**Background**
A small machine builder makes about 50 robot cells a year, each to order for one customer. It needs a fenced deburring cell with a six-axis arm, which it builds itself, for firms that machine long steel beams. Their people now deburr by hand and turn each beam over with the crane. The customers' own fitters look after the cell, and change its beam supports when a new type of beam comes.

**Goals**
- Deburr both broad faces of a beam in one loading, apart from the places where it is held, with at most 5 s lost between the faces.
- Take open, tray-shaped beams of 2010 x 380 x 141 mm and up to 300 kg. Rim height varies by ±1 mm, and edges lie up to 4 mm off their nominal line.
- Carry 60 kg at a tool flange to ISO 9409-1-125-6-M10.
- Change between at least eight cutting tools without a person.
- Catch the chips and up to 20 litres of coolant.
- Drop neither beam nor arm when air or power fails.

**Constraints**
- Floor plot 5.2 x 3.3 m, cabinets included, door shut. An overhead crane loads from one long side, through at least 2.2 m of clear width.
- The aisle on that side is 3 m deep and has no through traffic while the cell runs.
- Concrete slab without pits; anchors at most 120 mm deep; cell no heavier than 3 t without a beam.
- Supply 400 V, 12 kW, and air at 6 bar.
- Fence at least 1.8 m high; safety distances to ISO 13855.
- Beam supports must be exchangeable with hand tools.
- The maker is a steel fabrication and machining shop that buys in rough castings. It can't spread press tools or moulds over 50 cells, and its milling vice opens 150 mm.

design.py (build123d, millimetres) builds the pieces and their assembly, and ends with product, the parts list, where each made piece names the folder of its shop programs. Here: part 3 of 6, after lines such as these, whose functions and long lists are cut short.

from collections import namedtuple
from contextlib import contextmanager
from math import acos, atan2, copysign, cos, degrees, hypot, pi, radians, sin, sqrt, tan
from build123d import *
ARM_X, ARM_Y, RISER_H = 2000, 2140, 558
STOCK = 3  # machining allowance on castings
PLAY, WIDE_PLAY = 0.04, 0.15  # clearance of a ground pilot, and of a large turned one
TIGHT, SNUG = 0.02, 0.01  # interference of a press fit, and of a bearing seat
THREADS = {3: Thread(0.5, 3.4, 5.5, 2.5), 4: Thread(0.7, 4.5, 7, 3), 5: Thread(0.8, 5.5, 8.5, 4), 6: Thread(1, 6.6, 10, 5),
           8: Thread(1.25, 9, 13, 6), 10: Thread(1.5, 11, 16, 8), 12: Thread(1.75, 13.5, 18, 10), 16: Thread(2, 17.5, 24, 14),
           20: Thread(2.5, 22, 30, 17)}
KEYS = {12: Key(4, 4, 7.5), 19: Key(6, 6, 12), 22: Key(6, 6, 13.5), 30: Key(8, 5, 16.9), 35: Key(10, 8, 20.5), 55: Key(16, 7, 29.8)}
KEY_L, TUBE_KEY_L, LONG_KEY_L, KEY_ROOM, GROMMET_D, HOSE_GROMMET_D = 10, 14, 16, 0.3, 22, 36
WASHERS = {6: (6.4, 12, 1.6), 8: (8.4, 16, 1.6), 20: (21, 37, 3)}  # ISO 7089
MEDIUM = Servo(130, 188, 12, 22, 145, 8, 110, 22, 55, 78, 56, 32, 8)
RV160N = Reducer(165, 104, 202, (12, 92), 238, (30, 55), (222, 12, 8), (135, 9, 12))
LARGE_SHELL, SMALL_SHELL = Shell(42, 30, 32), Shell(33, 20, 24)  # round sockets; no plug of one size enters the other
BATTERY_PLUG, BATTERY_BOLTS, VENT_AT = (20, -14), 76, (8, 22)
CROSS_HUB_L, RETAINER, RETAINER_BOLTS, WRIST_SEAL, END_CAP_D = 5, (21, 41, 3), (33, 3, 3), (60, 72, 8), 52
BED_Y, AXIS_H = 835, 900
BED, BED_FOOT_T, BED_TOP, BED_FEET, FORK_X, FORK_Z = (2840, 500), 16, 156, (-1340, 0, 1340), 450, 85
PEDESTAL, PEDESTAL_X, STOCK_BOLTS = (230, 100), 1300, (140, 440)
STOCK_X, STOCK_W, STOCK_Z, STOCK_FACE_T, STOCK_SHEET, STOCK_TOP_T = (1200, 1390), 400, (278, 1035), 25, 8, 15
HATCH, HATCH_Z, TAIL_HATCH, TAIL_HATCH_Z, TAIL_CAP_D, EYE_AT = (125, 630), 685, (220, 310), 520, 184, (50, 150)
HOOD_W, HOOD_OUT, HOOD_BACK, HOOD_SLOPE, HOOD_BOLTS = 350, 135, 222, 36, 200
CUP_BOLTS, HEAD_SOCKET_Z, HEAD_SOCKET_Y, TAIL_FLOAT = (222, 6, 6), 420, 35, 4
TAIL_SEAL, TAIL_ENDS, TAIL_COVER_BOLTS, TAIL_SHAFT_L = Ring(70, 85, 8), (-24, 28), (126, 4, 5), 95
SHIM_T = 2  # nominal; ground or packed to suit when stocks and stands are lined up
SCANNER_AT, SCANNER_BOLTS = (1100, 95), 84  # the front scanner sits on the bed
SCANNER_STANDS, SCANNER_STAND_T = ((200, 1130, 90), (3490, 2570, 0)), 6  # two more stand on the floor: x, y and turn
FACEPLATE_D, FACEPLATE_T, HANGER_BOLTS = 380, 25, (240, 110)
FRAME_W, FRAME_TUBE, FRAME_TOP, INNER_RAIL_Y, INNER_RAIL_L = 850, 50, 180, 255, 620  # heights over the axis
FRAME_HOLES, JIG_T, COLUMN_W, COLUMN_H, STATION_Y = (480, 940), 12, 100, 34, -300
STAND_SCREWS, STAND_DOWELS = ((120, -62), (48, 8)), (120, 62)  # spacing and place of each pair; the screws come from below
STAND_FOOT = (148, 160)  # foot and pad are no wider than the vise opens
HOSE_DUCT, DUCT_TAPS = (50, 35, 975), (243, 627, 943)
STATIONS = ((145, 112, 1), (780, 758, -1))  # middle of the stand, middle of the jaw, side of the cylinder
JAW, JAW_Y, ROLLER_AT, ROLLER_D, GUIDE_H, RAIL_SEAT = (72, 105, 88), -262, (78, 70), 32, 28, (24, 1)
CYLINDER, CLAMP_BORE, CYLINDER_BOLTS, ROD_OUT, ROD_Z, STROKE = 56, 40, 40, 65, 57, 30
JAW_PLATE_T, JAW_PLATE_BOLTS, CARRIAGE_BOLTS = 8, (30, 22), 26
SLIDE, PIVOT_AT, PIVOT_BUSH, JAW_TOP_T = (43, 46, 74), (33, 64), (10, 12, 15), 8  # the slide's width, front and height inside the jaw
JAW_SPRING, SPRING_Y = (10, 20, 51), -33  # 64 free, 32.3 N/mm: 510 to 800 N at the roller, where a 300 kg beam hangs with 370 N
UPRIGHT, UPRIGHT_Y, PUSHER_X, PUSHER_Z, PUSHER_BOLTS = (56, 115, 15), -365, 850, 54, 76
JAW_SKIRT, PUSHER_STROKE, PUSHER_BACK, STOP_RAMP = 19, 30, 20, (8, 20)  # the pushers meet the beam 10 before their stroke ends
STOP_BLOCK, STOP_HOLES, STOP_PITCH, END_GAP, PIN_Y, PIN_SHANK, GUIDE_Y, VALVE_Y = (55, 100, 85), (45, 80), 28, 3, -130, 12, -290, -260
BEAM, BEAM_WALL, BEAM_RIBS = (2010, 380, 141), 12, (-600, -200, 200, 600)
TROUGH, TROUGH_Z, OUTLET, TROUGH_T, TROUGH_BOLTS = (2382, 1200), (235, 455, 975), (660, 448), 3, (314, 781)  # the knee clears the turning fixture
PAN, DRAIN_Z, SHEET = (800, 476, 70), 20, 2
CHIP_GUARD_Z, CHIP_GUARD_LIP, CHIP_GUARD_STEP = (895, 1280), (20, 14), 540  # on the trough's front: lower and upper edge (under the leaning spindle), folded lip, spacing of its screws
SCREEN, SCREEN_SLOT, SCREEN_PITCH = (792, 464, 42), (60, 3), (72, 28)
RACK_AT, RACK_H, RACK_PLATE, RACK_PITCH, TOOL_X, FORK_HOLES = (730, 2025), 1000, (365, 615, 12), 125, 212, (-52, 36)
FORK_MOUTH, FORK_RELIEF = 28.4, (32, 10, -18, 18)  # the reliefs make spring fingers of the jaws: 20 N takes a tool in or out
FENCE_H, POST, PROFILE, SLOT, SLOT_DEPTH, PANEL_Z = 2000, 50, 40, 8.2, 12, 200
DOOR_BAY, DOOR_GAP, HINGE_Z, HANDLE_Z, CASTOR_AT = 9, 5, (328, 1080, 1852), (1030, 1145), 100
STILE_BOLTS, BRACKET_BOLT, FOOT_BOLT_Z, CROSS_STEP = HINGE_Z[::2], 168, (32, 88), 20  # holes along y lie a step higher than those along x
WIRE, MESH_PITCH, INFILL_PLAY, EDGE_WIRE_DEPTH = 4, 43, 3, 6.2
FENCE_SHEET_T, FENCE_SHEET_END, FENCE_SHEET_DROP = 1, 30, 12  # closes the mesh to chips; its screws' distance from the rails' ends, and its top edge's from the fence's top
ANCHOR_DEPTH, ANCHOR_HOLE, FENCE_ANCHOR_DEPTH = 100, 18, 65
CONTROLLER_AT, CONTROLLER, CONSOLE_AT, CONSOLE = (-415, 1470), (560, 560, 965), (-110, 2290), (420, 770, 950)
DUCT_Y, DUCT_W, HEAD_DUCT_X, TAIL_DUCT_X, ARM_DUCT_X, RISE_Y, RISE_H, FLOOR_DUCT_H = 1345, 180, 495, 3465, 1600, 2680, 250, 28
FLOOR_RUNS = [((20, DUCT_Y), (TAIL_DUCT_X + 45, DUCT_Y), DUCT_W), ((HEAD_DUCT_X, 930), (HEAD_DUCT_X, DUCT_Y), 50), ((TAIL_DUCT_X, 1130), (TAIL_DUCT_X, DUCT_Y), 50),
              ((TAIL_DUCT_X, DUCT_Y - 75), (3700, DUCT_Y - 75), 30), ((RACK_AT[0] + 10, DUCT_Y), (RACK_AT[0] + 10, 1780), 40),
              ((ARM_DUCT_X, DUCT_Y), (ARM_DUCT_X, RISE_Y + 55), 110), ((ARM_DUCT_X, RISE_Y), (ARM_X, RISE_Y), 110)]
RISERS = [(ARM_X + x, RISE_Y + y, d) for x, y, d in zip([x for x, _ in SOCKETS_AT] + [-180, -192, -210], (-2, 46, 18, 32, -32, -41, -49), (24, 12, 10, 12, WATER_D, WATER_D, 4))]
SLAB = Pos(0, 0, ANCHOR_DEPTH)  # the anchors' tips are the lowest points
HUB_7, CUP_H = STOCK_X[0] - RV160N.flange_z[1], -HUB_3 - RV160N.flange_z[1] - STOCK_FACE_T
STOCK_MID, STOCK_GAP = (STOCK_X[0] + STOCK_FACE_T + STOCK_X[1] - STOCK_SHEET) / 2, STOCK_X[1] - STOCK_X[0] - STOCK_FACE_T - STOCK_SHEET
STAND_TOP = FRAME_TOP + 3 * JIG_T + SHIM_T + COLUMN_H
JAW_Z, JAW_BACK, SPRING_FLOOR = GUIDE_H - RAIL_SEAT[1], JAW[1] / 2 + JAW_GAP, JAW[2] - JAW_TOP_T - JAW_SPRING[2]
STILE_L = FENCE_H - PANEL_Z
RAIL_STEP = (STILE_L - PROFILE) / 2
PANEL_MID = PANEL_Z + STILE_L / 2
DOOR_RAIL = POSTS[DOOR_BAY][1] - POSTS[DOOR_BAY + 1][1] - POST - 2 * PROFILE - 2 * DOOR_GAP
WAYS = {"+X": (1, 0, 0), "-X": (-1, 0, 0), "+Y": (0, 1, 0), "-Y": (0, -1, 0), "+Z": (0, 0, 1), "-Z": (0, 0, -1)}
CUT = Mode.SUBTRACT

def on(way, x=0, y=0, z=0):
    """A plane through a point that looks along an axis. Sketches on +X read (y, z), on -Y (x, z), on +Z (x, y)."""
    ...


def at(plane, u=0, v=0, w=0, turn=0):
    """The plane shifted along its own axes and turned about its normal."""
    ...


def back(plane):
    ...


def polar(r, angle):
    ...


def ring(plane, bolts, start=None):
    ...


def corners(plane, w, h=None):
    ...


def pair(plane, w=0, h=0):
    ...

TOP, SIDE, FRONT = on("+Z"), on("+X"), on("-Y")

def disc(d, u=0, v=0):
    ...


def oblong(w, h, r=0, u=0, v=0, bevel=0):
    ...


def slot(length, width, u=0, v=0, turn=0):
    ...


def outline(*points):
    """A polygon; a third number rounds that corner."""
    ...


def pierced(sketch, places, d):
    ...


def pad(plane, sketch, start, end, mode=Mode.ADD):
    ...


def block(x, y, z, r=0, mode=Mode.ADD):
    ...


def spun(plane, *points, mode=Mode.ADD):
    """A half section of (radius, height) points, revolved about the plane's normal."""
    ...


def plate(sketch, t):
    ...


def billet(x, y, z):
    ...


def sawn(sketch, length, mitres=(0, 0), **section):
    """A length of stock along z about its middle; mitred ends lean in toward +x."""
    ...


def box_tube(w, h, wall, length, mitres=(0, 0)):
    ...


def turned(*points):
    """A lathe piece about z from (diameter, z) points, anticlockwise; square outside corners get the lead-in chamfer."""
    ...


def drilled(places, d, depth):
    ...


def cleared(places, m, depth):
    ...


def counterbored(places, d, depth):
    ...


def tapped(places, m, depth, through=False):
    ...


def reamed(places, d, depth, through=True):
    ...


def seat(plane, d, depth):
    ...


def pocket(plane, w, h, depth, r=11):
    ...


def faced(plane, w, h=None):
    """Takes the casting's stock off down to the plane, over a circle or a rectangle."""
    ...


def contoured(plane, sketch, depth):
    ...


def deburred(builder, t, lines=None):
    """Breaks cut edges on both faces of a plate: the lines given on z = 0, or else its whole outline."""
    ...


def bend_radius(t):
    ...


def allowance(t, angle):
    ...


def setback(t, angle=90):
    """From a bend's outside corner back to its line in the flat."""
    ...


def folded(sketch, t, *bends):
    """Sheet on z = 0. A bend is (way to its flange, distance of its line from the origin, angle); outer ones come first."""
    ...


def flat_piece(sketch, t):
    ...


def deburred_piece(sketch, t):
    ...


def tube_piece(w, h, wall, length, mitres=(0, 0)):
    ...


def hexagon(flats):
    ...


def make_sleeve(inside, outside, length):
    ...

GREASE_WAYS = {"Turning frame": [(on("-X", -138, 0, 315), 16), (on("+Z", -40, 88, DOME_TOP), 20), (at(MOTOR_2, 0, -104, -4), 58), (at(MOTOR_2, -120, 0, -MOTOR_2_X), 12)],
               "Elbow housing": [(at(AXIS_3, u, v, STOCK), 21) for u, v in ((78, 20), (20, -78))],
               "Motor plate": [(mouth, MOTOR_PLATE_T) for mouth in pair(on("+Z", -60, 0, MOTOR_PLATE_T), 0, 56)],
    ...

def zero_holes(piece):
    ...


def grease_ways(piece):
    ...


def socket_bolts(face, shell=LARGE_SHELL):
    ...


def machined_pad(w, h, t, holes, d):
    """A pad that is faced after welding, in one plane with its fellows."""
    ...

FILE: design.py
STOCK_FOOT_T = STOCK_Z[0] - BED_TOP - PEDESTAL[1] - SHIM_T


def stock_footprint():
    return pierced(oblong(PEDESTAL[0], 480, bevel=10), corners(TOP, *STOCK_BOLTS), 14.5)


def make_stock_foot():
    with BuildPart() as p:
        plate(stock_footprint(), STOCK_FOOT_T)
        reamed(pair(TOP.offset(STOCK_FOOT_T), 0, STOCK_BOLTS[1]), 12, STOCK_FOOT_T)
    return p.part


def make_stock_shim():
    return flat_piece(pierced(stock_footprint(), pair(TOP, 0, STOCK_BOLTS[1]), 14), SHIM_T)


def stock_outline():
    return oblong(STOCK_W, STOCK_Z[1] - STOCK_Z[0], v=sum(STOCK_Z) / 2 - AXIS_H)


def make_stock_face():
    top = TOP.offset(STOCK_FACE_T)
    with BuildPart() as p:
        plate(pierced(stock_outline(), corners(at(TOP, v=-290), 300, 480), 20) - disc(RV160N.case - 6), STOCK_FACE_T)  # clamping holes
        seat(top, RV160N.case, STOCK_FACE_T + 0.5)
        tapped(ring(top, RV160N.case_bolts) + pair(at(top, 0, TROUGH_BOLTS[1] - AXIS_H), TROUGH_BOLTS[0]), 8, STOCK_FACE_T, True)
        tapped(ring(back(TOP), CUP_BOLTS, 0), 6, 14)
        zero_holes("Stock face")
    return p.part


def hatch_bolts(plane, hatch):
    return corners(plane, hatch[0] - 20, hatch[1] - 20)


HOOD_FOOT = STOCK_Z[1] + SHEET - HOOD_BACK - HOOD_OUT / tan(radians(HOOD_SLOPE))
TAIL_CAP_BOLTS, HEAD_EARTH = (TAIL_CAP_D - 18, 4), on("+Z", -100, HEAD_SOCKET_Z - AXIS_H, STOCK_SHEET)


HEAD_SOCKETS = list(zip(pair(on("+Z", 0, HEAD_SOCKET_Z - AXIS_H, STOCK_SHEET), 2 * HEAD_SOCKET_Y), (SMALL_SHELL, LARGE_SHELL)))  # encoder and motor
HEAD_BATTERY = on("+Z", 0, HEAD_SOCKET_Z + 80 - AXIS_H, STOCK_SHEET)


def make_head_back():
    with BuildPart() as p:
        holes = [disc(shell.barrel + 1, s.origin.X, s.origin.Y) for s, shell in HEAD_SOCKETS]
        plate(pierced(stock_outline() - oblong(250, 244, 20, v=-4) - holes, [HEAD_BATTERY], 10), STOCK_SHEET)
        tapped(pair(at(TOP, 0, HOOD_FOOT - 16 - AXIS_H, STOCK_SHEET), HOOD_BOLTS) + [HEAD_EARTH], 6, STOCK_SHEET, True)
        tapped([hole for socket in HEAD_SOCKETS for hole in socket_bolts(*socket)] + pair(HEAD_BATTERY, BATTERY_BOLTS), 4, STOCK_SHEET, True)
    return p.part


def make_tail_back():
    hatch = at(TOP, 0, TAIL_HATCH_Z - AXIS_H, STOCK_SHEET)
    with BuildPart() as p:
        plate(stock_outline() - disc(TAIL_CAP_D - 40) - oblong(TAIL_HATCH[0] - 44, TAIL_HATCH[1] - 44, 15, v=TAIL_HATCH_Z - AXIS_H), STOCK_SHEET)
        tapped(hatch_bolts(hatch, TAIL_HATCH) + ring(TOP.offset(STOCK_SHEET), TAIL_CAP_BOLTS), 6, STOCK_SHEET, True)
    return p.part


def stock_side():
    top = STOCK_Z[1] - STOCK_TOP_T
    return oblong(STOCK_GAP, top - STOCK_Z[0], v=(top + STOCK_Z[0]) / 2 - HATCH_Z)


def make_stock_front():
    with BuildPart() as p:
        plate(stock_side() - oblong(HATCH[0] - 36, HATCH[1] - 44, 15), STOCK_SHEET)
        tapped(hatch_bolts(TOP.offset(STOCK_SHEET), HATCH), 6, STOCK_SHEET, True)
    return p.part


def make_stock_rear():
    return flat_piece(stock_side(), STOCK_SHEET)


def make_stock_top():
    top = TOP.offset(STOCK_TOP_T)
    with BuildPart() as p:
        plate(oblong(STOCK_GAP, STOCK_W), STOCK_TOP_T)
        tapped(pair(top, 2 * EYE_AT[0], -2 * EYE_AT[1]), 12, STOCK_TOP_T, True)
        tapped(pair(at(top, 12 - STOCK_GAP / 2), 0, HOOD_BOLTS), 6, STOCK_TOP_T, True)
    return p.part


def make_side_hatch():
    return deburred_piece(pierced(oblong(*HATCH, 6), hatch_bolts(TOP, HATCH), 6.6), 3)


def make_tail_hatch():
    return deburred_piece(pierced(oblong(*TAIL_HATCH, 6), hatch_bolts(TOP, TAIL_HATCH), 6.6), 3)


def make_tail_cap():
    return flat_piece(pierced(disc(TAIL_CAP_D), ring(TOP, TAIL_CAP_BOLTS), 6.6) - disc(GROMMET_D), 3)


def make_hood():
    """Its back lies on z = 0, with x down from the top edge."""
    slope = HOOD_OUT / sin(radians(HOOD_SLOPE))
    knee = HOOD_BACK - setback(SHEET, HOOD_SLOPE)
    heel = knee + slope - 2 * setback(SHEET, HOOD_SLOPE) + SHEET * tan(radians(HOOD_SLOPE / 2)) - SHEET / sin(radians(HOOD_SLOPE))
    lip = 2 * setback(SHEET) - HOOD_OUT - STOCK_SHEET - 12
    low = heel + 16 - setback(SHEET, HOOD_SLOPE) + SHEET / sin(radians(HOOD_SLOPE))
    with BuildPart() as p:
        sheet = oblong(low - lip - 6, HOOD_W, 0, (low + lip) / 2 + 15) + oblong(40, HOOD_BOLTS + 30, 4, lip + 10)
        folded(pierced(sheet, pair(at(TOP, lip), 0, HOOD_BOLTS) + pair(at(TOP, low), 0, HOOD_BOLTS), 7), SHEET,
               ("+X", heel, -HOOD_SLOPE), ("+X", knee, HOOD_SLOPE), ("-X", -setback(SHEET), 90))
    return p.part


def make_hood_side():
    knee = HOOD_BACK - SHEET * tan(radians(HOOD_SLOPE / 2))
    reach = HOOD_OUT - 4
    return flat_piece(outline((SHEET, SHEET, 4), (knee, SHEET, 6), (knee + (reach - SHEET) / tan(radians(HOOD_SLOPE)), reach), (SHEET, reach)), SHEET)


def make_eye_bolt():
    with BuildPart() as p:  # DIN 580 M12
        spun(TOP, (0, -20), (6, -20), (6, 0), (15, 0), (12, 9), (0, 9))
        add(Solid.make_torus(21, 6, on("+X", z=28)))
    return p.part


def make_motor_cup():
    with BuildPart() as p:
        turned((RV160N.case, 0), (236, 0), (236, CUP_H), (MEDIUM.pilot, CUP_H), (MEDIUM.pilot, CUP_H - 16), (RV160N.case, CUP_H - 16))
        cleared(ring(on("+Z", z=CUP_H), CUP_BOLTS, 0), 6, CUP_H)
        tapped(ring(on("+Z", z=CUP_H), (MEDIUM.pcd, 4)), MEDIUM.m, 16, True)
        grease_ways("Motor cup")
    return p.part


def make_tail_housing():
    """The outer ring of its self-aligning bearing 2212 slides, and takes up the fixture's length. A lip seal faces the chips."""
    pilot, bore, end, hole = RV160N.case - WIDE_PLAY, 110 + PLAY, 14 + TAIL_FLOAT, TAIL_SEAL.bore + 6
    (rear, front), floor = TAIL_ENDS, TAIL_ENDS[1] - TAIL_SEAL.width
    with BuildPart() as p:
        turned((bore, rear), (pilot, rear), (pilot, 0), (RV160N.flange, 0), (RV160N.flange, end), (140, end), (140, front),
               (TAIL_SEAL.outside, front), (TAIL_SEAL.outside, floor), (hole, floor), (hole, end), (bore, end))
        cleared(ring(on("+Z", z=end), RV160N.case_bolts)[::2], 8, end)
        tapped(ring(on("-Z", z=rear), TAIL_COVER_BOLTS), 5, 12)
    return p.part


def make_tail_cover():
    """Shuts the tail bearing's grease room from behind."""
    (shaft, outside, t), spigot = WRIST_SEAL, TAIL_ENDS[0] + 14 + TAIL_FLOAT
    with BuildPart() as p:
        turned((100, spigot), (110 - PLAY, spigot), (110 - PLAY, 0), (138, 0), (138, t), (outside, t), (outside, 0), (shaft + 6, 0), (shaft + 6, -2), (100, -2))
        cleared(ring(TOP.offset(t), TAIL_COVER_BOLTS), 5, t)
        grease_ways("Tail cover")
    return p.part


def make_tail_shaft():
    pilot, shoulder = RV160N.hub - WIDE_PLAY, RV160N.flange_z[1] - 14
    with BuildPart() as p:
        turned((14, 0), (pilot, 0), (pilot, 22), (TAIL_SEAL.bore, 22), (TAIL_SEAL.bore, shoulder), (60 + SNUG, shoulder), (60 + SNUG, TAIL_SHAFT_L), (14, TAIL_SHAFT_L))
        tapped(ring(back(TOP), RV160N.hub_bolts), 12, 22, True)
        tapped([on("+Z", z=TAIL_SHAFT_L)], 16, 20, True)
    return p.part


def make_union_stem():
    with BuildPart() as p:
        spun(TOP, (4, -14), (8, -14), (8, 0), (14, 0), (14, 10), (10, 10), (10, 50), (4, 50))
    return p.part


def make_union_body():
    with BuildPart() as p:
        spun(TOP, (10.03, 10), (22, 10), (22, 64), (4, 64), (4, 50), (10.03, 50))
    return p.part


def make_faceplate():
    top = TOP.offset(FACEPLATE_T)
    with BuildPart() as p:
        plate(disc(FACEPLATE_D) - disc(40), FACEPLATE_T)
        seat(back(TOP), RV160N.hub, 3)
        cleared(ring(top, RV160N.hub_bolts), 12, FACEPLATE_T)
        counterbored(ring(top, RV160N.hub_bolts), 20, 13)
        tapped(corners(top, *HANGER_BOLTS), 16, FACEPLATE_T, True)
        reamed(pair(top, HANGER_BOLTS[0]), 12 - TIGHT, FACEPLATE_T)
        zero_holes("Faceplate")
    return p.part


# ---------------------------------------------------------------- fixture
HANGER_X = HUB_7 + 3 - FACEPLATE_T
HANGER_T, HANGER_PAD_T, SHELF_W = 20, 5, 114
FRAME_L = 2 * (HANGER_X - HANGER_T - HANGER_PAD_T)
STUB_L = FRAME_W / 2 - 1.5 * FRAME_TUBE - INNER_RAIL_Y


def make_hanger():
    with BuildPart() as p:
        plate(outline((-150, -85, 20), (150, -85, 20), (150, STAND_TOP - JIG_T), (-150, STAND_TOP - JIG_T)) - disc(40), HANGER_T)
        cleared(corners(TOP.offset(HANGER_T), *HANGER_BOLTS), 16, HANGER_T)
        reamed(pair(TOP.offset(HANGER_T), HANGER_BOLTS[0]), 12, HANGER_T)
    return p.part


def make_hanger_pad():
    with BuildPart() as p:
        machined_pad(HANGER_BOLTS[1] + 40, 50, HANGER_PAD_T, pair(TOP, HANGER_BOLTS[1]) + [TOP], THREADS[16].clear)
    return p.part


def make_hanger_gusset():
    return flat_piece(outline((0, 0), (45, 0), (45, -15), (10, -110), (0, -110)), JIG_T)


def stop_holes(plane):
    return [hole for v in STOP_HOLES for hole in pair(at(plane, 0, -v), STOP_PITCH)]


def make_shelf():
    with BuildPart() as p:
        plate(oblong(300, SHELF_W, bevel=8), JIG_T)
        tapped(stop_holes(on("+Z", 0, HANGER_X - SHELF_W / 2 - BEAM[0] / 2 - END_GAP, JIG_T)), 8, JIG_T, True)
    return p.part


def make_frame_side():
    with BuildPart() as p:
        box_tube(FRAME_TUBE, FRAME_TUBE, 5, FRAME_L - FRAME_TUBE, (45, 45))
        drilled([on("+Y", 0, FRAME_TUBE / 2, s * x) for x in FRAME_HOLES for s in (-1, 1)], 25, 5)
    return p.part


def make_frame_end():
    with BuildPart() as p:
        box_tube(FRAME_TUBE, FRAME_TUBE, 5, FRAME_W - FRAME_TUBE, (45, 45))
        tapped([on("+Y", 0, FRAME_TUBE / 2, z) for z in (60 - VALVE_Y, -60 - VALVE_Y)], 5, 5, True)
    return p.part


def make_inner_rail():
    return tube_piece(FRAME_TUBE, FRAME_TUBE, 5, INNER_RAIL_L - FRAME_TUBE / 2, (0, 45))


def make_middle_rail():
    return tube_piece(FRAME_TUBE, FRAME_TUBE, 5, INNER_RAIL_L - FRAME_TUBE, (45, 45))


def make_frame_stub():
    return tube_piece(FRAME_TUBE, FRAME_TUBE, 5, STUB_L + FRAME_TUBE / 2, (0, 45))


def make_frame_strap():
    width = STUB_L + 2 * FRAME_TUBE
    with BuildPart() as p:
        plate(oblong(INNER_RAIL_L, width, bevel=8) - oblong(INNER_RAIL_L - 2 * FRAME_TUBE, STUB_L, 10), JIG_T)
        deburred(p, JIG_T, p.faces().sort_by(Axis.Z)[0].wires())
        tapped([on("+Z", 0, (width - FRAME_TUBE) / 2, JIG_T)], 5, JIG_T, True)
    return p.part


RAILS_X = [s * (FRAME_L / 2 - FRAME_TUBE - INNER_RAIL_L / 2) for s in (-1, 0, 1)]
DUCT_TOP = FRAME_TOP - FRAME_TUBE - JIG_T
DUCT_SCREWS = [on("-Z", x, s * INNER_RAIL_Y, DUCT_TOP) for x in RAILS_X for s in (-1, 1)]


def make_hose_duct():
    """Closed trunking under the inner rails, which keeps the chips off the clamps' hoses."""
    w, h, end = HOSE_DUCT
    with BuildPart() as p:
        for wall, mode in ((0, Mode.ADD), (1, CUT)):
            heights = (DUCT_TOP - h + wall, DUCT_TOP - wall)
            for y in (-INNER_RAIL_Y, INNER_RAIL_Y):  # open toward the valves
                block((wall - end, end - wall * (y > 0)), (y - w / 2 + wall, y + w / 2 - wall), heights, mode=mode)
            block((end - w - 10 + wall, end - 10 - wall), (-INNER_RAIL_Y, INNER_RAIL_Y), heights, mode=mode)
        for way in ("-Y", "+Y"):
            pad(on(way, z=DUCT_TOP - h / 2), Sketch() + [oblong(28, 24, 6, s * x) for x in DUCT_TAPS for s in (-1, 1)], INNER_RAIL_Y, INNER_RAIL_Y + w, CUT)
        cleared([screw.offset(1) for screw in DUCT_SCREWS], 5, 1)
        drilled([screw.offset(h) for screw in DUCT_SCREWS], 10, 1)
    return p.part


def stand_screws(plane):
    return [hole for spacing, v in STAND_SCREWS for hole in pair(at(plane, v=v), spacing)]


def stand_dowels(plane):
    return pair(at(plane, v=STAND_DOWELS[1]), STAND_DOWELS[0])


def make_station_pad():
    """With a tongue on which the beam rests. All eight are faced in one plane after welding."""
    with BuildPart() as p:
        plate(oblong(STAND_FOOT[0], 190, v=-10, bevel=8) + oblong(60, 130, v=130, bevel=8), JIG_T + STOCK)
        faced(on("+Z", 0, 45, JIG_T), STAND_FOOT[0] + 24, 324)
        cleared(stand_screws(TOP.offset(JIG_T)), 10, JIG_T)
        reamed(stand_dowels(TOP.offset(JIG_T)), 10 - TIGHT, JIG_T)
        reamed([on("+Z", 0, PIN_Y - STATION_Y, JIG_T)], PIN_SHANK, JIG_T)
    return p.part


def make_stand_foot():
    with BuildPart() as p:
        plate(oblong(*STAND_FOOT, bevel=8) - disc(16), JIG_T)
        tapped(stand_screws(TOP.offset(JIG_T)), 10, JIG_T, True)
        reamed(stand_dowels(TOP.offset(JIG_T)), 10, JIG_T)
    return p.part


def make_stand_shim():
    return flat_piece(pierced(oblong(*STAND_FOOT, bevel=8), stand_screws(TOP) + stand_dowels(TOP), 11), SHIM_T)  # sets the roller's height


def make_stand_column():
    return tube_piece(COLUMN_W, COLUMN_W, 6, COLUMN_H)


def make_stand_gusset():
    return flat_piece(outline((0, 0), (22, 0), (22, 20), (14, COLUMN_H), (0, COLUMN_H)), 8)


def make_table(station, length):
    (middle, jaw, _), (width, depth) = STATIONS[station], RAIL_SEAT
    top = TOP.offset(JIG_T)
    with BuildPart() as p:
        plate(oblong(length, 164, bevel=8), JIG_T)
        tapped([hole for s in (-1, 1) for hole in pair(at(top, jaw - middle, s * (GUIDE_Y - STATION_Y)), 0, 120)], 4, JIG_T, True)  # for either hand
        pocket(at(top, jaw - middle), width, 188, depth)  # the rail's seat, milled after welding
        if station:
            tapped([hole for s in (-1, 1) for hole in stop_holes(at(top, PUSHER_X + 10 - middle, s * (-BEAM[1] / 2 - STATION_Y), turn=90 - 90 * s))], 8, JIG_T, True)
    return p.part


def make_short_table():
    return make_table(0, 155)


def make_long_table():
    return make_table(1, 250)


def make_upright():
    with BuildPart() as p:
        plate(oblong(*UPRIGHT[:2], v=UPRIGHT[1] / 2, bevel=3) - disc(11, 0, JAW_Z + ROD_Z), UPRIGHT[2])
        counterbored([on("+Z", 0, JAW_Z + ROD_Z, UPRIGHT[2])], 17, 10)
    return p.part


def make_pusher_plate():
    """Its origin lies under the hole for the clamp cylinder's rod."""
    out = PUSHER_X - STATIONS[1][1] + ROD_OUT
    with BuildPart() as p:
        plate(oblong(out + 78, UPRIGHT[1], 0, out / 2 + 11, UPRIGHT[1] / 2, 3) - disc(11, 0, JAW_Z + ROD_Z), UPRIGHT[2])
        cleared(corners(on("+Z", out, PUSHER_Z, UPRIGHT[2]), PUSHER_BOLTS), 8, UPRIGHT[2])
    return p.part


def make_jaw():
    """A hood that rocks on the slide: the spring lifts its back, and so presses the roller on the beam's rim."""
    (w, length, h), (out, up) = JAW, ROLLER_AT
    nose, chin = on("+Y", y=out + 12), up - 11
    side = [(-length / 2, -JAW_SKIRT), (length / 2, -JAW_SKIRT, 12), (length / 2, chin, 13), (out + 12, chin, 11), (out + 12, up + 8, 11), (out - 14, h), (-length / 2, h)]
    with BuildPart() as p:
        billet((-w / 2, w / 2), (-length / 2, nose.origin.Y), (-JAW_SKIRT, h))
        pocket(at(nose, v=46 - chin), w + 24, 92, nose.origin.Y - length / 2)
        pocket(at(nose, v=-up), 36, 64, 32)  # clevis
        for way, s in (("+X", 1), ("-X", -1)):
            contoured(on(way, s * w / 2), outline(*[(u, s * v, *r) for u, v, *r in side]), w / 2 + 1)
        for start, end in ((-JAW_SKIRT, 30), (30, h - JAW_TOP_T)):  # its skirts keep the chips off spring and guide
            pocket(on("-Z", z=start), SLIDE[0] + 1, length + 24, end - start)
        reamed([on("+X", w / 2, *ROLLER_AT)], 12 - TIGHT, w)
        reamed([on("+X", w / 2, *PIVOT_AT)], PIVOT_BUSH[0] - TIGHT, w)
        drilled(corners(on("+Z", z=h), CARRIAGE_BOLTS), 8, JAW_TOP_T)
    return p.part


def make_jaw_slide():
    w, front, h = SLIDE
    with BuildPart() as p:
        billet((-w / 2, w / 2), (-JAW_BACK, front), (0, h))
        counterbored([on("+Z", 0, SPRING_Y, h)], JAW_SPRING[1] + 1, h - SPRING_FLOOR)
        counterbored(corners(on("+Z", z=h), CARRIAGE_BOLTS), 8, h - 25)
        cleared(corners(back(TOP), CARRIAGE_BOLTS), 4, 30)
        reamed([on("+X", w / 2, *PIVOT_AT)], PIVOT_BUSH[1], w)
        tapped(corners(on("-Y", 0, -JAW_BACK, ROD_Z), *JAW_PLATE_BOLTS), 6, 14)
    return p.part


def make_jaw_plate():
    """Joins the cylinder to the slide, and stops the jaw both ways."""
    rod, length = at(TOP, ROD_OUT), (JAW[0] + CYLINDER) / 2 + ROD_OUT
    blank = oblong(length, CYLINDER, u=(length - JAW[0]) / 2, bevel=3) - disc(28, ROD_OUT)
    with BuildPart() as p:
        plate(blank, JAW_PLATE_T)
        cleared([hole.offset(JAW_PLATE_T) for hole in corners(TOP, *JAW_PLATE_BOLTS) + corners(rod, CYLINDER_BOLTS)], 6, JAW_PLATE_T)
    return p.part


def make_roller():
    return make_sleeve(12.05, ROLLER_D, 35)


def make_guide_rail():
    with BuildPart() as p:  # size 15 profile rail
        pad(FRONT, oblong(15, 15, v=7.5) - [oblong(4, 4, 0, s * 7.5, 9) for s in (-1, 1)], -70, 70)
        drilled(pair(on("+Z", z=15), 0, 120), 4.5, 15)
        counterbored(pair(on("+Z", z=15), 0, 120), 7.5, 5)
    return p.part


def make_guide_carriage():
    with BuildPart() as p:
        pad(FRONT, oblong(34, GUIDE_H - 4, v=GUIDE_H / 2 + 2) - (oblong(15.1, 15.1, v=7.5) - [oblong(3.9, 3.9, 0, s * 7.5, 9) for s in (-1, 1)]), -30, 30)
        drilled(corners(on("+Z", z=GUIDE_H), CARRIAGE_BOLTS), 4, 7)
    return p.part


CLAMP_PORTS = [on("+X", CYLINDER / 2, 0, z) for z in (28, -28, 0)]  # two hoses, and the lead of the switches
PUSHER_PORTS = [on("+X", x, y, z) for x, y, z in ((52, 20, 12), (52, 20, 64), (35, 0, 102), (52, -20, 38))]  # the same, with a third hose that frees the lock
FITTING_L = 14


def fittings(ports):
    for port in ports[:-1]:
        pad(port, hexagon(12), 0, 6)
        pad(port, disc(9), 6, FITTING_L)
    pad(ports[-1], oblong(6, 22, 2), 0, 5)  # reed switches


def make_clamp_cylinder():
    """Along z, with the rod's end up. A sprung pin locks the rod in the closed position, until air comes to open it."""
    with BuildPart() as p:
        pad(TOP, oblong(CYLINDER, CYLINDER, 5) - [disc(5, *polar(29, a + b)) for a in range(0, 360, 90) for b in (-18, 18)], -40, JAW_BACK)
        pad(TOP, disc(CLAMP_BORE + 2), -40, -37, CUT)  # end cover
        pad(TOP, disc(CLAMP_BORE), -25, 25, CUT)
        pad(TOP, disc(16.06), 25, JAW_BACK, CUT)
        for end in (TOP.offset(JAW_BACK), on("-Z", z=-40)):
            drilled(corners(end, CYLINDER_BOLTS), 6, 14)
        fittings(CLAMP_PORTS)
    return p.part


def make_clamp_rod():
    end, r = JAW_Y - UPRIGHT_Y, CLAMP_BORE / 2 - 0.03
    with BuildPart() as p:
        spun(TOP, (0, STROKE - 25), (r, STROKE - 25), (r, 25), (8, 25), (8, end - 6), (13, end - 6), (13, end), (5, end), (5, end - 18), (0, end - 18))
    return p.part


PUSHER_REACH = -UPRIGHT_Y - BEAM[1] / 2


def make_pusher_cylinder():
    with BuildPart() as p:
        pad(TOP, oblong(104, 104, 6) - [oblong(10, 10, 0, *polar(52, a)) for a in range(0, 360, 90)], 0, 75)
        spun(TOP, (0, 75), (50, 75), (50, 85), (36, 85), (36, 118, 3), (30, 118), (30, 132, 3), (0, 132))
        fittings(PUSHER_PORTS)
        pad(TOP, disc(63), 15, 35 + PUSHER_STROKE, CUT)
        pad(TOP, disc(25.06), 15, 132, CUT)
        drilled(corners(back(TOP), PUSHER_BOLTS), 8, 18)
    return p.part


def make_pusher_rod():
    piston, foot = 15 + PUSHER_BACK, PUSHER_REACH - 16
    with BuildPart() as p:
        spun(TOP, (0, piston), (31.47, piston), (31.47, piston + 20), (12.5, piston + 20), (12.5, foot - 5), (18, foot - 5), (18, foot), (24, foot), (24, PUSHER_REACH, 3), (0, PUSHER_REACH))
    return p.part


def make_stop_block():
    """Its nose lies on y = 0, under a ramp that leads the beam in."""
    w, length, h = STOP_BLOCK
    holes = stop_holes(TOP.offset(h))
    with BuildPart() as p:
        billet((-w / 2, w / 2), (-length, 0), (0, h))
        for s in (-1, 1):
            pocket(on("+Y", s * 28, 0, h / 2), 30, h + 24, 28)
        pocket(at(at(on("+X", 14, 0, h - STOP_RAMP[1]), turn=degrees(atan2(*STOP_RAMP))), 13, 10), 26, 50, 28)
        cleared(holes, 8, h)
        counterbored(holes, 14, 15)
    return p.part


def make_locating_pin():
    shank = (PIN_SHANK - SNUG) / 2
    with BuildPart() as p:
        spun(TOP, (0, 16), (3, 16), (3, 1), (5, 1), (shank, 2), (shank, JIG_T), (8, JIG_T), (8, JIG_T + 7, 8), (3, JIG_T + 20, 1), (0, JIG_T + 20))
    return p.part


def make_valve_block():
    with BuildPart() as p:
        pad(TOP, pierced(oblong(50, 140, 3), pair(TOP, 0, 120), 5.5), 0, 12)
        for k in range(-2, 3):
            pad(TOP, oblong(70, 16, 2, v=k * 19), 12, 70)
    return p.part


def make_beam():
    length, w, h = BEAM
    inner, bays = w / 2 - BEAM_WALL, [BEAM_WALL / 2 - length / 2, *BEAM_RIBS, length / 2 - BEAM_WALL / 2]
    tabs = [at(TOP, x, s * (inner - 34), h) for a, b in zip(bays, bays[1:]) for x in (a + 28, b - 28) for s in (-1, 1)]
    hollow = SIDE * outline((-inner, 21, 35), (inner, 21, 35), (inner, h), (-inner, h))
    with BuildPart() as p:
        pad(SIDE, outline((-w / 2, 0, 30), (w / 2, 0, 30), (w / 2, h), (-w / 2, h)), -length / 2, length / 2)
        add([Solid.extrude(hollow.face(), (b - a - BEAM_WALL, 0, 0)).translate((a + BEAM_WALL / 2, 0, 0)) for a, b in zip(bays, bays[1:])], mode=CUT)
        pad(TOP, Sketch() + [oblong(48, 74, 4, t.origin.X, t.origin.Y) - disc(22, t.origin.X, t.origin.Y * 0.92) for t in tabs], h - 12, h - 2)
        for s in (-1, 1):
            pad(FRONT, outline((s * bays[-1], 15), (s * bays[-1], 104), (s * (bays[-1] - 86), 15)), -7, 7)
        windows = [oblong(95, 92, 10, -20, 5), oblong(146, 92, 10, 318, 5), oblong(130, 92, 10, 735, 5)]
        holes = [disc(22, x, 81) for x in (-566, -515, -447, -396, 408)] + [disc(12, x, 72) for x in (-887, -352, -43, 267, 366)]
        holes += [slot(20, 16.2, -STATIONS[1][0], PIN_Y, 90), disc(20, STATIONS[1][0], PIN_Y)]  # one pin locates it lengthwise, the stops across
        pad(TOP, Sketch() + windows + holes, 0, 30, CUT)
        for s in (-1, 1):
            pad(SIDE, Sketch() + [disc(18, y, 61) for y in (-155, -117, -79, 79, 117, 155)], s * bays[-1] - 6, s * bays[-1] + 6, CUT)
    return p.part


# ---------------------------------------------------------------- troughs
def trough_sheet(across, run, outlet, notch=None, taps=()):
    """A wall with its slope of the hopper. The inside lies on z = 0, y runs up from the knee."""
    drop = TROUGH_Z[1] - TROUGH_Z[0]
    angle = degrees(atan2(run, drop))
    inset = bend_radius(TROUGH_T) * tan(radians(angle) / 2)
    line = inset - allowance(TROUGH_T, angle) / 2
    start, end, top = line - allowance(TROUGH_T, angle) / 2, 2 * line - hypot(run, drop), TROUGH_Z[2] - TROUGH_Z[1]
    half = across / 2 - (across - outlet) / 2 * inset / hypot(run, drop)
    edge = [(outlet / 2, end), (half, start), (half, inset + 1), (across / 2, inset + 1), (across / 2, top)]
    sheet = outline(*edge, *[(-u, v) for u, v in edge[::-1]])
    sheet = sheet - notch if notch else sheet
    rim = [e for e in sheet.face().outer_wire().edges() if e.center().Y > 0 and abs(e.center().X) < half - 1]
    with BuildPart() as p:
        folded(sheet, TROUGH_T, ("-Y", -line, -angle))
        deburred(p, TROUGH_T, [Wire(rim)])  # the edges at the corners melt into their seams
        if taps:
            tapped(taps, 5, TROUGH_T, True)
    return p.part


def make_trough_side():
    return trough_sheet(TROUGH[0], (TROUGH[1] - OUTLET[1]) / 2, OUTLET[0])


def chip_guard_bolts(plane):
    """Two rows, on a plane whose origin lies at the guard's lower edge."""
    return [at(plane, k * CHIP_GUARD_STEP, v) for k in range(-2, 3) for v in (15, 65)]


def make_trough_front():
    taps = chip_guard_bolts(at(TOP, 0, CHIP_GUARD_Z[0] - TROUGH_Z[1], TROUGH_T))
    return trough_sheet(TROUGH[0], (TROUGH[1] - OUTLET[1]) / 2, OUTLET[0], taps=taps)


def make_chip_guard():
    """Raises the trough's front past the beam's rim. Its upper edge is folded out and down, for stiffness and for hands."""
    (low, high), (out, down) = CHIP_GUARD_Z, CHIP_GUARD_LIP
    line = high - low - setback(SHEET)
    outer = line + out - 2 * setback(SHEET)
    end = outer + down - setback(SHEET)
    with BuildPart() as p:
        folded(pierced(oblong(TROUGH[0], end, v=end / 2), chip_guard_bolts(TOP), THREADS[5].clear), SHEET, ("+Y", outer, 90), ("+Y", line, 90))
    return p.part


def make_trough_end():
    cuts = [oblong(260, 400, 20, v=AXIS_H + 70 - TROUGH_Z[1]), slot(320, 8, 0, 190, 90)]
    cuts += [slot(17, 9, s * TROUGH_BOLTS[0] / 2, TROUGH_BOLTS[1] - TROUGH_Z[1]) for s in (-1, 1)]
    return trough_sheet(TROUGH[1], (TROUGH[0] - OUTLET[0]) / 2, OUTLET[1], cuts)


def make_trough_packer():
    return flat_piece(oblong(40, 50, 3) - slot(60, 9, 0, -25.5, 90), SHIM_T)


def make_chip_screen():
    """Stands in the pan above the drain and keeps the chips, which are raked down the slopes."""
    (length, w, h), (across, along) = SCREEN, SCREEN_PITCH
    line, leg = w / 2 - setback(SHEET), h - setback(SHEET)
    slots = [slot(*SCREEN_SLOT, (i - 4.5) * across, k * along) for i in range(10) for k in range(-7, 8)]
    with BuildPart() as p:
        folded(oblong(length, 2 * (line + leg)) - slots - [oblong(60, 60, 6, v=s * (line + leg)) for s in (-1, 1)], SHEET, ("+Y", line, 90), ("-Y", line, 90))
    return p.part


def make_liquid_trough():
    length, w, h = PAN
    line, wall = w / 2 - setback(SHEET), h - setback(SHEET)
    with BuildPart() as p:
        folded(oblong(length - 2 * SHEET, 2 * (line + wall)) - disc(18, 0, setback(SHEET) - line - DRAIN_Z), SHEET, ("+Y", line, 90), ("-Y", line, 90))
    return p.part


def make_pan_end():
    (_, w, h), corner = PAN, bend_radius(SHEET) + SHEET
    return flat_piece(outline((-w / 2, 0, corner), (w / 2, 0, corner), (w / 2, h), (-w / 2, h)), SHEET)


def make_drain_socket():
    with BuildPart() as p:
        turned((17.5, 0), (30, 0), (30, 22), (17.5, 22))
        tapped([on("+Z", z=22)], 20, 22, True)
    return p.part


def make_drain_valve():
    with BuildPart() as p:
        spun(TOP, (0, -14), (10, -14), (10, 0), (13, 0), (13, 16), (18, 22, 4), (18, 54, 4), (13, 60), (13, 80), (0, 80))
        for z in (0, 66):
            pad(TOP, hexagon(30), z, z + 14)
        pad(on("-Y", z=38), disc(18), 0, 30)
        pad(on("-Y", z=38), disc(9.06), 10, 30, CUT)
        pad(TOP, disc(14), -14, 80, CUT)
        add(Solid.make_sphere(12.03, on("+Z", z=38)), mode=CUT)
    return p.part


def make_drain_lever():
    with BuildPart() as p:
        add(Solid.make_sphere(12, on("+Z", z=38)))  # the ball
        pad(TOP, disc(14), 0, 80, CUT)
        pad(on("-Y", z=38), disc(9), 10, 52)
        pad(on("-Y", z=38), slot(105, 16, 0, 44, 90), 52, 57)
    return p.part


# ---------------------------------------------------------------- tool rack
RACK_HEAD_BOLTS, RACK_ANCHORS, RACK_BOX_Y = 150, 240, -245
BURR_FORK = 4  # stays free for the tool that is in the spindle
TOOL_PLACES = [at(TOP, s * TOOL_X, k * RACK_PITCH, turn=90 - 90 * s) for s in (-1, 1) for k in range(-2, 3)]


def make_rack_foot():
    return deburred_piece(pierced(oblong(300, 300, bevel=12), corners(TOP, RACK_ANCHORS), ANCHOR_HOLE) - disc(40), BED_FOOT_T)


def make_rack_column():
    return tube_piece(100, 100, 5, RACK_H - RACK_PLATE[2] - JIG_T - BED_FOOT_T)


def make_rack_head():
    with BuildPart() as p:
        plate(oblong(200, 200, bevel=12), JIG_T)
        cleared(corners(TOP.offset(JIG_T), RACK_HEAD_BOLTS), 8, JIG_T)
    return p.part


def fork_screws(place):
    return pair(at(place, FORK_HOLES[0]), 0, FORK_HOLES[1])


def make_rack_plate():
    t = RACK_PLATE[2]
    with BuildPart() as p:
        plate(oblong(*RACK_PLATE[:2], 8), t)
        deburred(p, t)
        tapped(corners(TOP.offset(t), RACK_HEAD_BOLTS), 8, t, True)
        cleared(pair(on("+Z", 0, RACK_BOX_Y, t), 72), 8, t)
        cleared([at(place, -108, 0, t) for place in TOOL_PLACES], 5, t)
        tapped([hole for place in TOOL_PLACES for hole in fork_screws(place.offset(t))], 6, t, True)
    return p.part


def make_tool_fork():
    half, (length, width, u, v) = [(-66, 30, 6), (10, 30, 8), (22, 19, 2), (8, FORK_MOUTH / 2), (0, FORK_MOUTH / 2)], FORK_RELIEF
    jaws = outline(*half, *[(x, -y, *r) for x, y, *r in half[::-1]]) - disc(30.4) - [slot(length, width, u, s * v) for s in (-1, 1)]
    return flat_piece(pierced(jaws, fork_screws(TOP), 7.5), 10)


def make_rack_box():
    with BuildPart() as p:
        block((-50, 50), (-50, 60), (-92, 0), 3)
        block((-104, 104), (-36, 36), (-36, 0), 3)
        drilled(pair(TOP, 72), 8, 16)
    return p.part


# ---------------------------------------------------------------- fence
DUCT_ANCHORS = [on("+Z", x, DUCT_Y - DUCT_W / 2 - 40, 4) for x in (900, 2000, 3000)] + [on("+Z", ARM_DUCT_X + 130, RISE_Y - 95, 4)]


def profile(size, length, core=0):
    """Slotted aluminium profile, series 8."""
    h = size / 2
    groove = [(h, SLOT / 2), (h - 4, SLOT / 2), (h - 4, 9), (h - 7, 9), (h - SLOT_DEPTH, 5.6)]
    side = [(h, 2 - h), *[(u, -v) for u, v in groove], *groove[::-1], (h, h - 2)]
    section = outline(*[(u * c - v * s, u * s + v * c) for c, s in ((1, 0), (0, 1), (-1, 0), (0, -1)) for u, v in side])
    voids = [oblong(h - 14, h - 14, 0, *tuple(c.origin)[:2]) for c in corners(TOP, h + 9)]
    sawn(section - voids, length, type="polygon")

def make_post():
    with BuildPart() as p:
        profile(POST, FENCE_H - 4)
        for way, step in (("+X", 0), ("+Y", CROSS_STEP)):
            holes = [on(way, z=z + step - FENCE_H / 2 - 2).offset(POST / 2 - SLOT_DEPTH) for z in (*STILE_BOLTS, HINGE_Z[1], BRACKET_BOLT, *FOOT_BOLT_Z)]
            tapped(holes, 6, POST - 2 * SLOT_DEPTH, True)
    return p.part


def rail_holes(heights):
    holes = [on("+X", PROFILE / 2, 0, z) for z in heights]
    cleared(holes, 6, PROFILE)
    counterbored(holes, 11, SLOT_DEPTH)


def end_threads(length):
    tapped([on("+Z", z=length / 2), on("-Z", z=-length / 2)], 6, 18)


def make_stile():
    """Its +x side lies against the post."""
    holes = [on("-X", -PROFILE / 2, 0, STILE_BOLTS[1] - PANEL_MID), on("-X", -PROFILE / 2, 0, STILE_BOLTS[0] - PANEL_MID)]
    with BuildPart() as p:
        profile(PROFILE, STILE_L)
        rail_holes((-RAIL_STEP, 0, RAIL_STEP))
        cleared(holes, 6, PROFILE)
        counterbored(holes, 11, SLOT_DEPTH)
    return p.part


def make_door_stile():
    with BuildPart() as p:
        profile(PROFILE, STILE_L)
        rail_holes((-RAIL_STEP, 0, RAIL_STEP))
        tapped([on("+Y", 0, PROFILE / 2 - SLOT_DEPTH, z - PANEL_MID) for z in HINGE_Z + HANDLE_Z], 6, PROFILE - 2 * SLOT_DEPTH, True)
    return p.part


def rail_length(bay):
    return bay - POST - 2 * PROFILE


def make_rail(bay):
    with BuildPart() as p:
        profile(PROFILE, rail_length(bay))
        end_threads(rail_length(bay))
        tapped([on("-X", SLOT_DEPTH - PROFILE / 2, 0, s * (rail_length(bay) / 2 - FENCE_SHEET_END)) for s in (-1, 1)], 6, PROFILE - 2 * SLOT_DEPTH, True)
    return p.part


def sheet_screws(plane, bay):
    return [hole for k in (-1, 0, 1) for hole in pair(at(plane, v=k * RAIL_STEP), rail_length(bay) - 2 * FENCE_SHEET_END)]


def make_fence_sheet(bay):
    """Screwed to the rails from inside, it keeps chips from flying through the mesh."""
    sheet = oblong(bay - POST - 4, STILE_L - FENCE_SHEET_DROP, 6, v=-FENCE_SHEET_DROP / 2)
    return flat_piece(pierced(sheet, sheet_screws(TOP, bay), THREADS[6].clear), FENCE_SHEET_T)


def make_door_rail():
    with BuildPart() as p:
        profile(PROFILE, DOOR_RAIL)
        end_threads(DOOR_RAIL)
        tapped(pair(on("-Y", 0, SLOT_DEPTH - PROFILE / 2, CASTOR_AT - DOOR_RAIL / 2), 0, 76), 6, PROFILE - 2 * SLOT_DEPTH, True)
    return p.part


def make_mesh(bay):
    w, h = rail_length(bay) + 2 * SLOT_DEPTH - INFILL_PLAY, RAIL_STEP - PROFILE + 2 * SLOT_DEPTH - INFILL_PLAY
    across, up = int((w - 60) / MESH_PITCH), int((h - 60) / MESH_PITCH)
    snipped = [(-h / 2, -8 * MESH_PITCH), (-7 * MESH_PITCH, 7 * MESH_PITCH), (8 * MESH_PITCH, h / 2)]  # in front of the stile's screws
    wires = [Solid.make_cylinder(WIRE / 2, b - a, on("+Z", (k - across / 2) * MESH_PITCH, WIRE / 2, a))
             for k in range(across + 1) for a, b in (snipped if k in (0, across) else [(-h / 2, h / 2)])]
    wires += [Solid.make_cylinder(WIRE / 2, w, on("+X", -w / 2, -WIRE / 2, (k - up / 2) * MESH_PITCH)) for k in range(up + 1)]
    edges = (SLOT_DEPTH - EDGE_WIRE_DEPTH - h / 2, h / 2 + INFILL_PLAY + EDGE_WIRE_DEPTH - SLOT_DEPTH)  # twin edge wires hook behind the lips of the rails' slots
    wires += [Solid.make_cylinder(WIRE / 2, rail_length(bay) - 8, on("+X", 4 - rail_length(bay) / 2, y, z)) for z in edges for y in (-WIRE / 2, 1.5 * WIRE)]
    return Compound(wires)


def make_door_sheet():
    return flat_piece(oblong(DOOR_RAIL + 2 * SLOT_DEPTH - INFILL_PLAY, RAIL_STEP - PROFILE + 2 * SLOT_DEPTH - INFILL_PLAY), 8)


def make_foam_pad():
    return flat_piece(oblong(8, 100), 1.5 * INFILL_PLAY)  # squeezed by a third


def make_post_foot():
    """The bolted cheeks look along x, the gusset stands on -y."""
    with BuildPart() as p:
        pad(TOP, pierced(oblong(114, 114, 3), corners(TOP, 86), 12.5), 0, 4)
        pad(TOP, oblong(POST + 8, POST + 4, v=-2) - oblong(POST, POST + 2, v=1), 4, 120)
        pad(SIDE, outline((-POST / 2 - 3, 4), (-55, 4), (-POST / 2 - 3, 104)), -2, 2)
        for z in FOOT_BOLT_Z:
            pad(SIDE, slot(CROSS_STEP + 7, 7, 0, z + CROSS_STEP / 2, 90), -40, 40, CUT)
    return p.part


def make_corner_bracket():
    """Against the post at x = 0, under the stile at z = 0."""
    with BuildPart() as p:
        pad(FRONT, outline((0, 0), (40, 0), (40, -5), (5, -44), (0, -44)), -15, 15)
        block((5, 45), (-11, 11), (-50, -5), mode=CUT)
        pad(SIDE, slot(CROSS_STEP + 7, 7, 0, BRACKET_BOLT + CROSS_STEP / 2 - PANEL_Z, 90), 0, 5, CUT)
    return p.part


HINGE_OUT, HINGE_REACH = 9, (POST / 2 + DOOR_GAP / 2, PROFILE / 2 + DOOR_GAP / 2)


def make_hinge_leaf(side, knuckles):
    """About the pin; side 0 lies on the post toward -y, side 1 on the door."""
    y = HINGE_REACH[side] * (2 * side - 1)
    with BuildPart() as p:
        block((-HINGE_OUT, -4), sorted((y * 1.4, y * 0.32)), (-30, 30))
        for z in knuckles:
            pad(TOP, disc(13) + outline((0, 0), (0, y * 0.3), (-4, y * 0.6), (-8, y * 0.4)), *z)
        pad(TOP, disc(6.06), -30, 30, CUT) if side else pad(TOP, disc(6), -30, 30)
        drilled([on("+X", -4, y)], 6.6, 5)
    return p.part


def make_post_leaf():
    return make_hinge_leaf(0, [(-30, -12), (12, 30)])


def make_door_leaf():
    return make_hinge_leaf(1, [(-12, 11.9)])


def make_door_handle():
    span = HANDLE_Z[1] - HANDLE_Z[0]
    with BuildPart() as p:
        pad(SIDE, oblong(span + 22, 40, bevel=3, v=20) - oblong(span - 22, 56, 6), -10, 10)
        drilled(pair(on("+Z", z=40), 0, span), 6.6, 40)
        counterbored(pair(on("+Z", z=40), 0, span), 11, 34)
    return p.part


def make_castor_leg():
    """Its plate lies under the door at z = 0."""
    with BuildPart() as p:
        pad(TOP, pierced(oblong(40, 96, 3), pair(TOP, 0, 76), 6.6), -5, 0)
        pad(TOP, oblong(40, 40, 3), -96, -5)
        pad(TOP, disc(12.06), -96, -70, CUT)
    return p.part


def make_castor_fork():
    with BuildPart() as p:
        spun(TOP, (0, -104), (22, -104), (22, -96), (6, -96), (6, -71), (0, -71))
        pad(SIDE, outline((24, -100), (-22, -100), (-48, -168, 8), (-18, -176, 8)), -19, 19)
        block((-15, 15), (-80, 40), (-190, -110), mode=CUT)
        pad(SIDE, disc(10, -30, 40 - PANEL_Z), -21, 21)
    return p.part


def make_castor_wheel():
    with BuildPart() as p:
        spun(SIDE, (5.05, -14.9), (12, -14.9), (14, -9), (30, -9), (30, -13), (40, -13, 5), (40, 13, 5), (30, 13), (30, 9), (14, 9), (12, 14.9), (5.05, 14.9))
    return p.part


def make_light_curtain():
    span = STILE_BOLTS[1] - BRACKET_BOLT
    with BuildPart() as p:
        pad(TOP, pierced(oblong(24, span + 24, 3), pair(TOP, 0, span), 6.6), 0, 5)
        pad(TOP, oblong(24, span - 30), 5, 20)
    return p.part


def make_area_scanner():
    """Its head scans 150 over the floor."""
    with BuildPart() as p:
        pad(TOP, pierced(oblong(100, 80, 4), pair(TOP, SCANNER_BOLTS), 6.6), 0, 5)
        pad(TOP, oblong(70, 80, 4), 5, 80)
        spun(on("+Y", 0, 40, 45), (0, 0), (24, 0), (30, 26), (30, 32, 2), (0, 32))
    return p.part


STAND_ANCHORS = pair(on("+Z", 0, 50, SCANNER_STAND_T), 70)


def make_scanner_stand():
    """An angle on the floor, which ends under the scanner's plane."""
    t = SCANNER_STAND_T
    top = 2 * setback(t) - SCANNER_AT[1] - 40
    with BuildPart() as p:
        folded(pierced(outline((-55, top, 5), (55, top, 5), (55, 72, 5), (-55, 72, 5)), STAND_ANCHORS, 12.5), t, ("-Y", -setback(t), 90))
        tapped(pair(on("-Y", z=SCANNER_AT[1]), SCANNER_BOLTS), 6, t, True)
    return p.part


def make_stop_button():
    with BuildPart() as p:
        pad(TOP, oblong(46, 84, 4, v=-28) - disc(6.6), 0, 4)
        pad(TOP, oblong(46, 58, 4, v=-41), 4, 30)
        spun(at(TOP, 0, -41, 30), (0, 0), (10, 0), (10, 10), (20, 10), (20, 20, 6), (0, 20))
        pad(TOP, oblong(SLOT - 0.2, 50, v=-36), -3, 0)
    return p.part


def make_floor_duct():
    """Ramped steel covers over the floor cables."""
    with BuildPart() as p:
        for wall, mode in ((0, Mode.ADD), (SHEET, CUT)):
            for start, end, w in FLOOR_RUNS:
                run = Vector(end) - Vector(start)
                section = outline((-w / 2 - 20 + 2 * wall, 0), (w / 2 + 20 - 2 * wall, 0), (w / 2, FLOOR_DUCT_H - wall), (-w / 2, FLOOR_DUCT_H - wall))
                pad(Plane(start, UP.cross(run), run), section, 0, run.length, mode)
            pad(on("+Z", ARM_X - 70, RISE_Y), oblong(320 - 2 * wall, 120 - 2 * wall), 0, RISE_H - wall, mode)
        for x, y, d in RISERS:
            drilled([on("+Z", x, y, RISE_H)], d, SHEET)
        for lug in DUCT_ANCHORS:
            pad(lug, oblong(40, 46) - disc(12.5), -4, 0)
    return p.part


def make_door_switch():
    with BuildPart() as p:
        pad(TOP, oblong(80, 88, 3, -25) - disc(6.6), 0, 18)
        counterbored([on("+Z", z=18)], 11, 13)
        pad(TOP, oblong(SLOT - 0.2, 60) - oblong(10, 12), -3, 0)
    return p.part


def make_door_target():
    """The coded armature that the switch reads and its magnet holds."""
    with BuildPart() as p:
        pad(TOP, oblong(30, 88, 3) - disc(6.6), 0, POST - PROFILE)
        counterbored([on("+Z", z=POST - PROFILE)], 11, 7)
        pad(TOP, oblong(SLOT - 0.2, 60) - oblong(10, 12), -3, 0)
    return p.part


# ---------------------------------------------------------------- cabinets, bought whole
def make_controller():
    w, d, h = CONTROLLER
    with BuildPart() as p:
        block((20 - w / 2, w / 2 - 20), (-d / 2, d / 2), (80, h))
        for s in (-1, 1):
            pad(SIDE, oblong(50, 80, 0, s * (d / 2 - 25), 40) - oblong(50, 68, 0, s * (d / 2 - 31), 40), -w / 2, w / 2 + 20)
            for z in (200, h - 120):  # door hinge pins
                pad(on("+X" if s > 0 else "-X", 0, d / 2 - 30, z), disc(12), 0, w / 2 - 10)
        for z in (264, 572):
            fan_guard(on("-Y", w / 2 - 90, -d / 2, z))
        add([Solid.make_torus(18, 5, on("+X", c.origin.X, c.origin.Y, h + 19)) for c in corners(TOP, w - 100, d - 60)])
    return p.part


def fan_guard(plane):
    pad(plane, oblong(120, 120, 8), 0, 8)
    pad(plane, Sketch() + [disc(d) - disc(d - 14) for d in (50, 78, 106)], 3, 8, CUT)


def make_controller_door():
    _, d, h = CONTROLLER
    with BuildPart() as p:
        block((0, 20), (4 - d / 2, d / 2 - 4), (90, h - 14))
        fan_guard(on("+X", 20, 30, 738))
        pad(on("+X", 20, -203, 550), slot(150, 28, turn=90), 0, 10)
        drilled([on("-X", 0, s * (d / 2 - 30), z) for s in (-1, 1) for z in (200, h - 120)], 12, 10)
    return p.part


def make_console():
    """Its back lies on x = 0."""
    depth, w, h = CONSOLE
    desk = Plane((-110, 0, h), (0, 1, 0), (-sin(radians(20)), 0, cos(radians(20))))
    with BuildPart() as p:
        pad(FRONT, outline((0, 0), (0, h), (-110, h), (-depth, h - (depth - 110) * tan(radians(20))), (-depth, 0)), -w / 2, w / 2)
        pad(at(desk, 170, 120), oblong(280, 180, 14), 0, 30)  # teach pendant
        spun(at(desk, -80, 40), (0, 0), (11, 0), (11, 22), (20, 22), (20, 34, 6), (0, 34))  # emergency stop
        for u in (-150, -200, -250):
            pad(at(desk, u, 40), disc(28), 0, 16)
        for k in range(8):  # brake release: a key switch, and a hold-to-run button for each axis
            pad(at(desk, -330 + 38 * k, 180), disc(22 if k else 28), 0, 10)
    return p.part


# ---------------------------------------------------------------- putting it together
PLACES, BODIES, JOINS, STEPS, MOUNTED = {}, {"cell": []}, [], [[]], []
UP, HERE = Vector(0, 0, 1), Location()


def place(name, where, body="cell", frame=SLAB):
    """Adds a copy of a piece to a body, and gives the copy's name."""
    PLACES.setdefault(name, []).append(frame * (where.location if isinstance(where, Plane) else where))
    BODIES.setdefault(body, []).append(f"{name}-{len(PLACES[name])}")
    return BODIES[body][-1]


def step(copies, way=UP, travel=100, path=None):
    way = WAYS[way] if isinstance(way, str) else way
    STEPS[-1].append({"put": copies, **({"path": [list(move) for move in path]} if path else {"from": list(way), "travel": travel})})
    return copies


def put(name, where, body="cell", frame=SLAB, way=UP, travel=100, path=None):
    return step([place(name, where, body, frame)], way, travel, path)[0]


def join(how, copy, *others):
    JOINS.extend([copy, other, how] for other in others)
    return copy


def weld(name, wheres, to, body="cell", frame=SLAB, way=UP, travel=100):
    return [join("weld", copy, *to) for copy in step([place(name, w, body, frame) for w in wheres], way, travel)]


def normal(frame, plane):
    return Plane(frame * plane.location).z_dir


def screws(m, length, seats, body="cell", frame=SLAB, path=None, kind="Screw"):
    return step([place(f"{kind} M{m}x{length}", s, body, frame) for s in seats], normal(frame, seats[0]), length + 20, path)


def washers(m, seats, body="cell", frame=SLAB, path=None):
    """Lays a washer on each seat, and gives the seats on top of them."""
    step([place(f"Washer M{m}", s, body, frame) for s in seats], normal(frame, seats[0]), 20, path)
    return [s.offset(WASHERS[m][2]) for s in seats]


def grease_plugs(piece, body):
    frame = PLACES[piece][0]
    for mouth, _ in GREASE_WAYS[piece]:
        put("Grease plug", mouth, body, frame, normal(frame, mouth), 20)


def cover(name, plane, m, length, seats, t, body="cell", frame=SLAB, travel=60, path=None):
    """A piece laid on a face and screwed down through its thickness t."""
    copy = put(name, plane, body, frame, normal(frame, plane), travel, path)
    screws(m, length, [s.offset(t) for s in seats], body, frame)
    return copy


def round_sockets(sockets, body, frame):
    for face, shell in sockets:
        cover("Socket" if shell is LARGE_SHELL else "Signal socket", face, 4, 8, socket_bolts(face, shell), 4, body, frame)


def anchor(feet, name, seats, frame):
    MOUNTED.extend(feet + step([place(name, s, "cell", frame) for s in seats], UP, 130))


def bearing(size, plane, frame, inner, outer, way, travel=100):
    return step([place(f"Bearing {size} inner", plane, inner, frame), place(f"Bearing {size} outer", plane, outer, frame)], way, travel)


def key(plane, shaft, z, body, frame, name="Key"):
    return put(name, at(plane, KEYS[shaft].over, 0, z), body, frame, Plane(frame * plane.location).x_dir, 8)


def dowels(name, holes, depth, into, body="cell", frame=SLAB, path=None):
    for dowel in step([place(name, hole.offset(-depth), body, frame) for hole in holes], normal(frame, holes[0]), depth + 30, path):
        join("press", dowel, into)


@contextmanager
def group(name, way=UP, travel=300, path=None):
    """What is put inside is built aside, and then goes in as one."""
    STEPS.append([])
    yield
    steps = STEPS.pop()
    STEPS[-1].append({"group": name, "steps": steps})
    step(["@" + name], way, travel, path)


MOTORS = {}
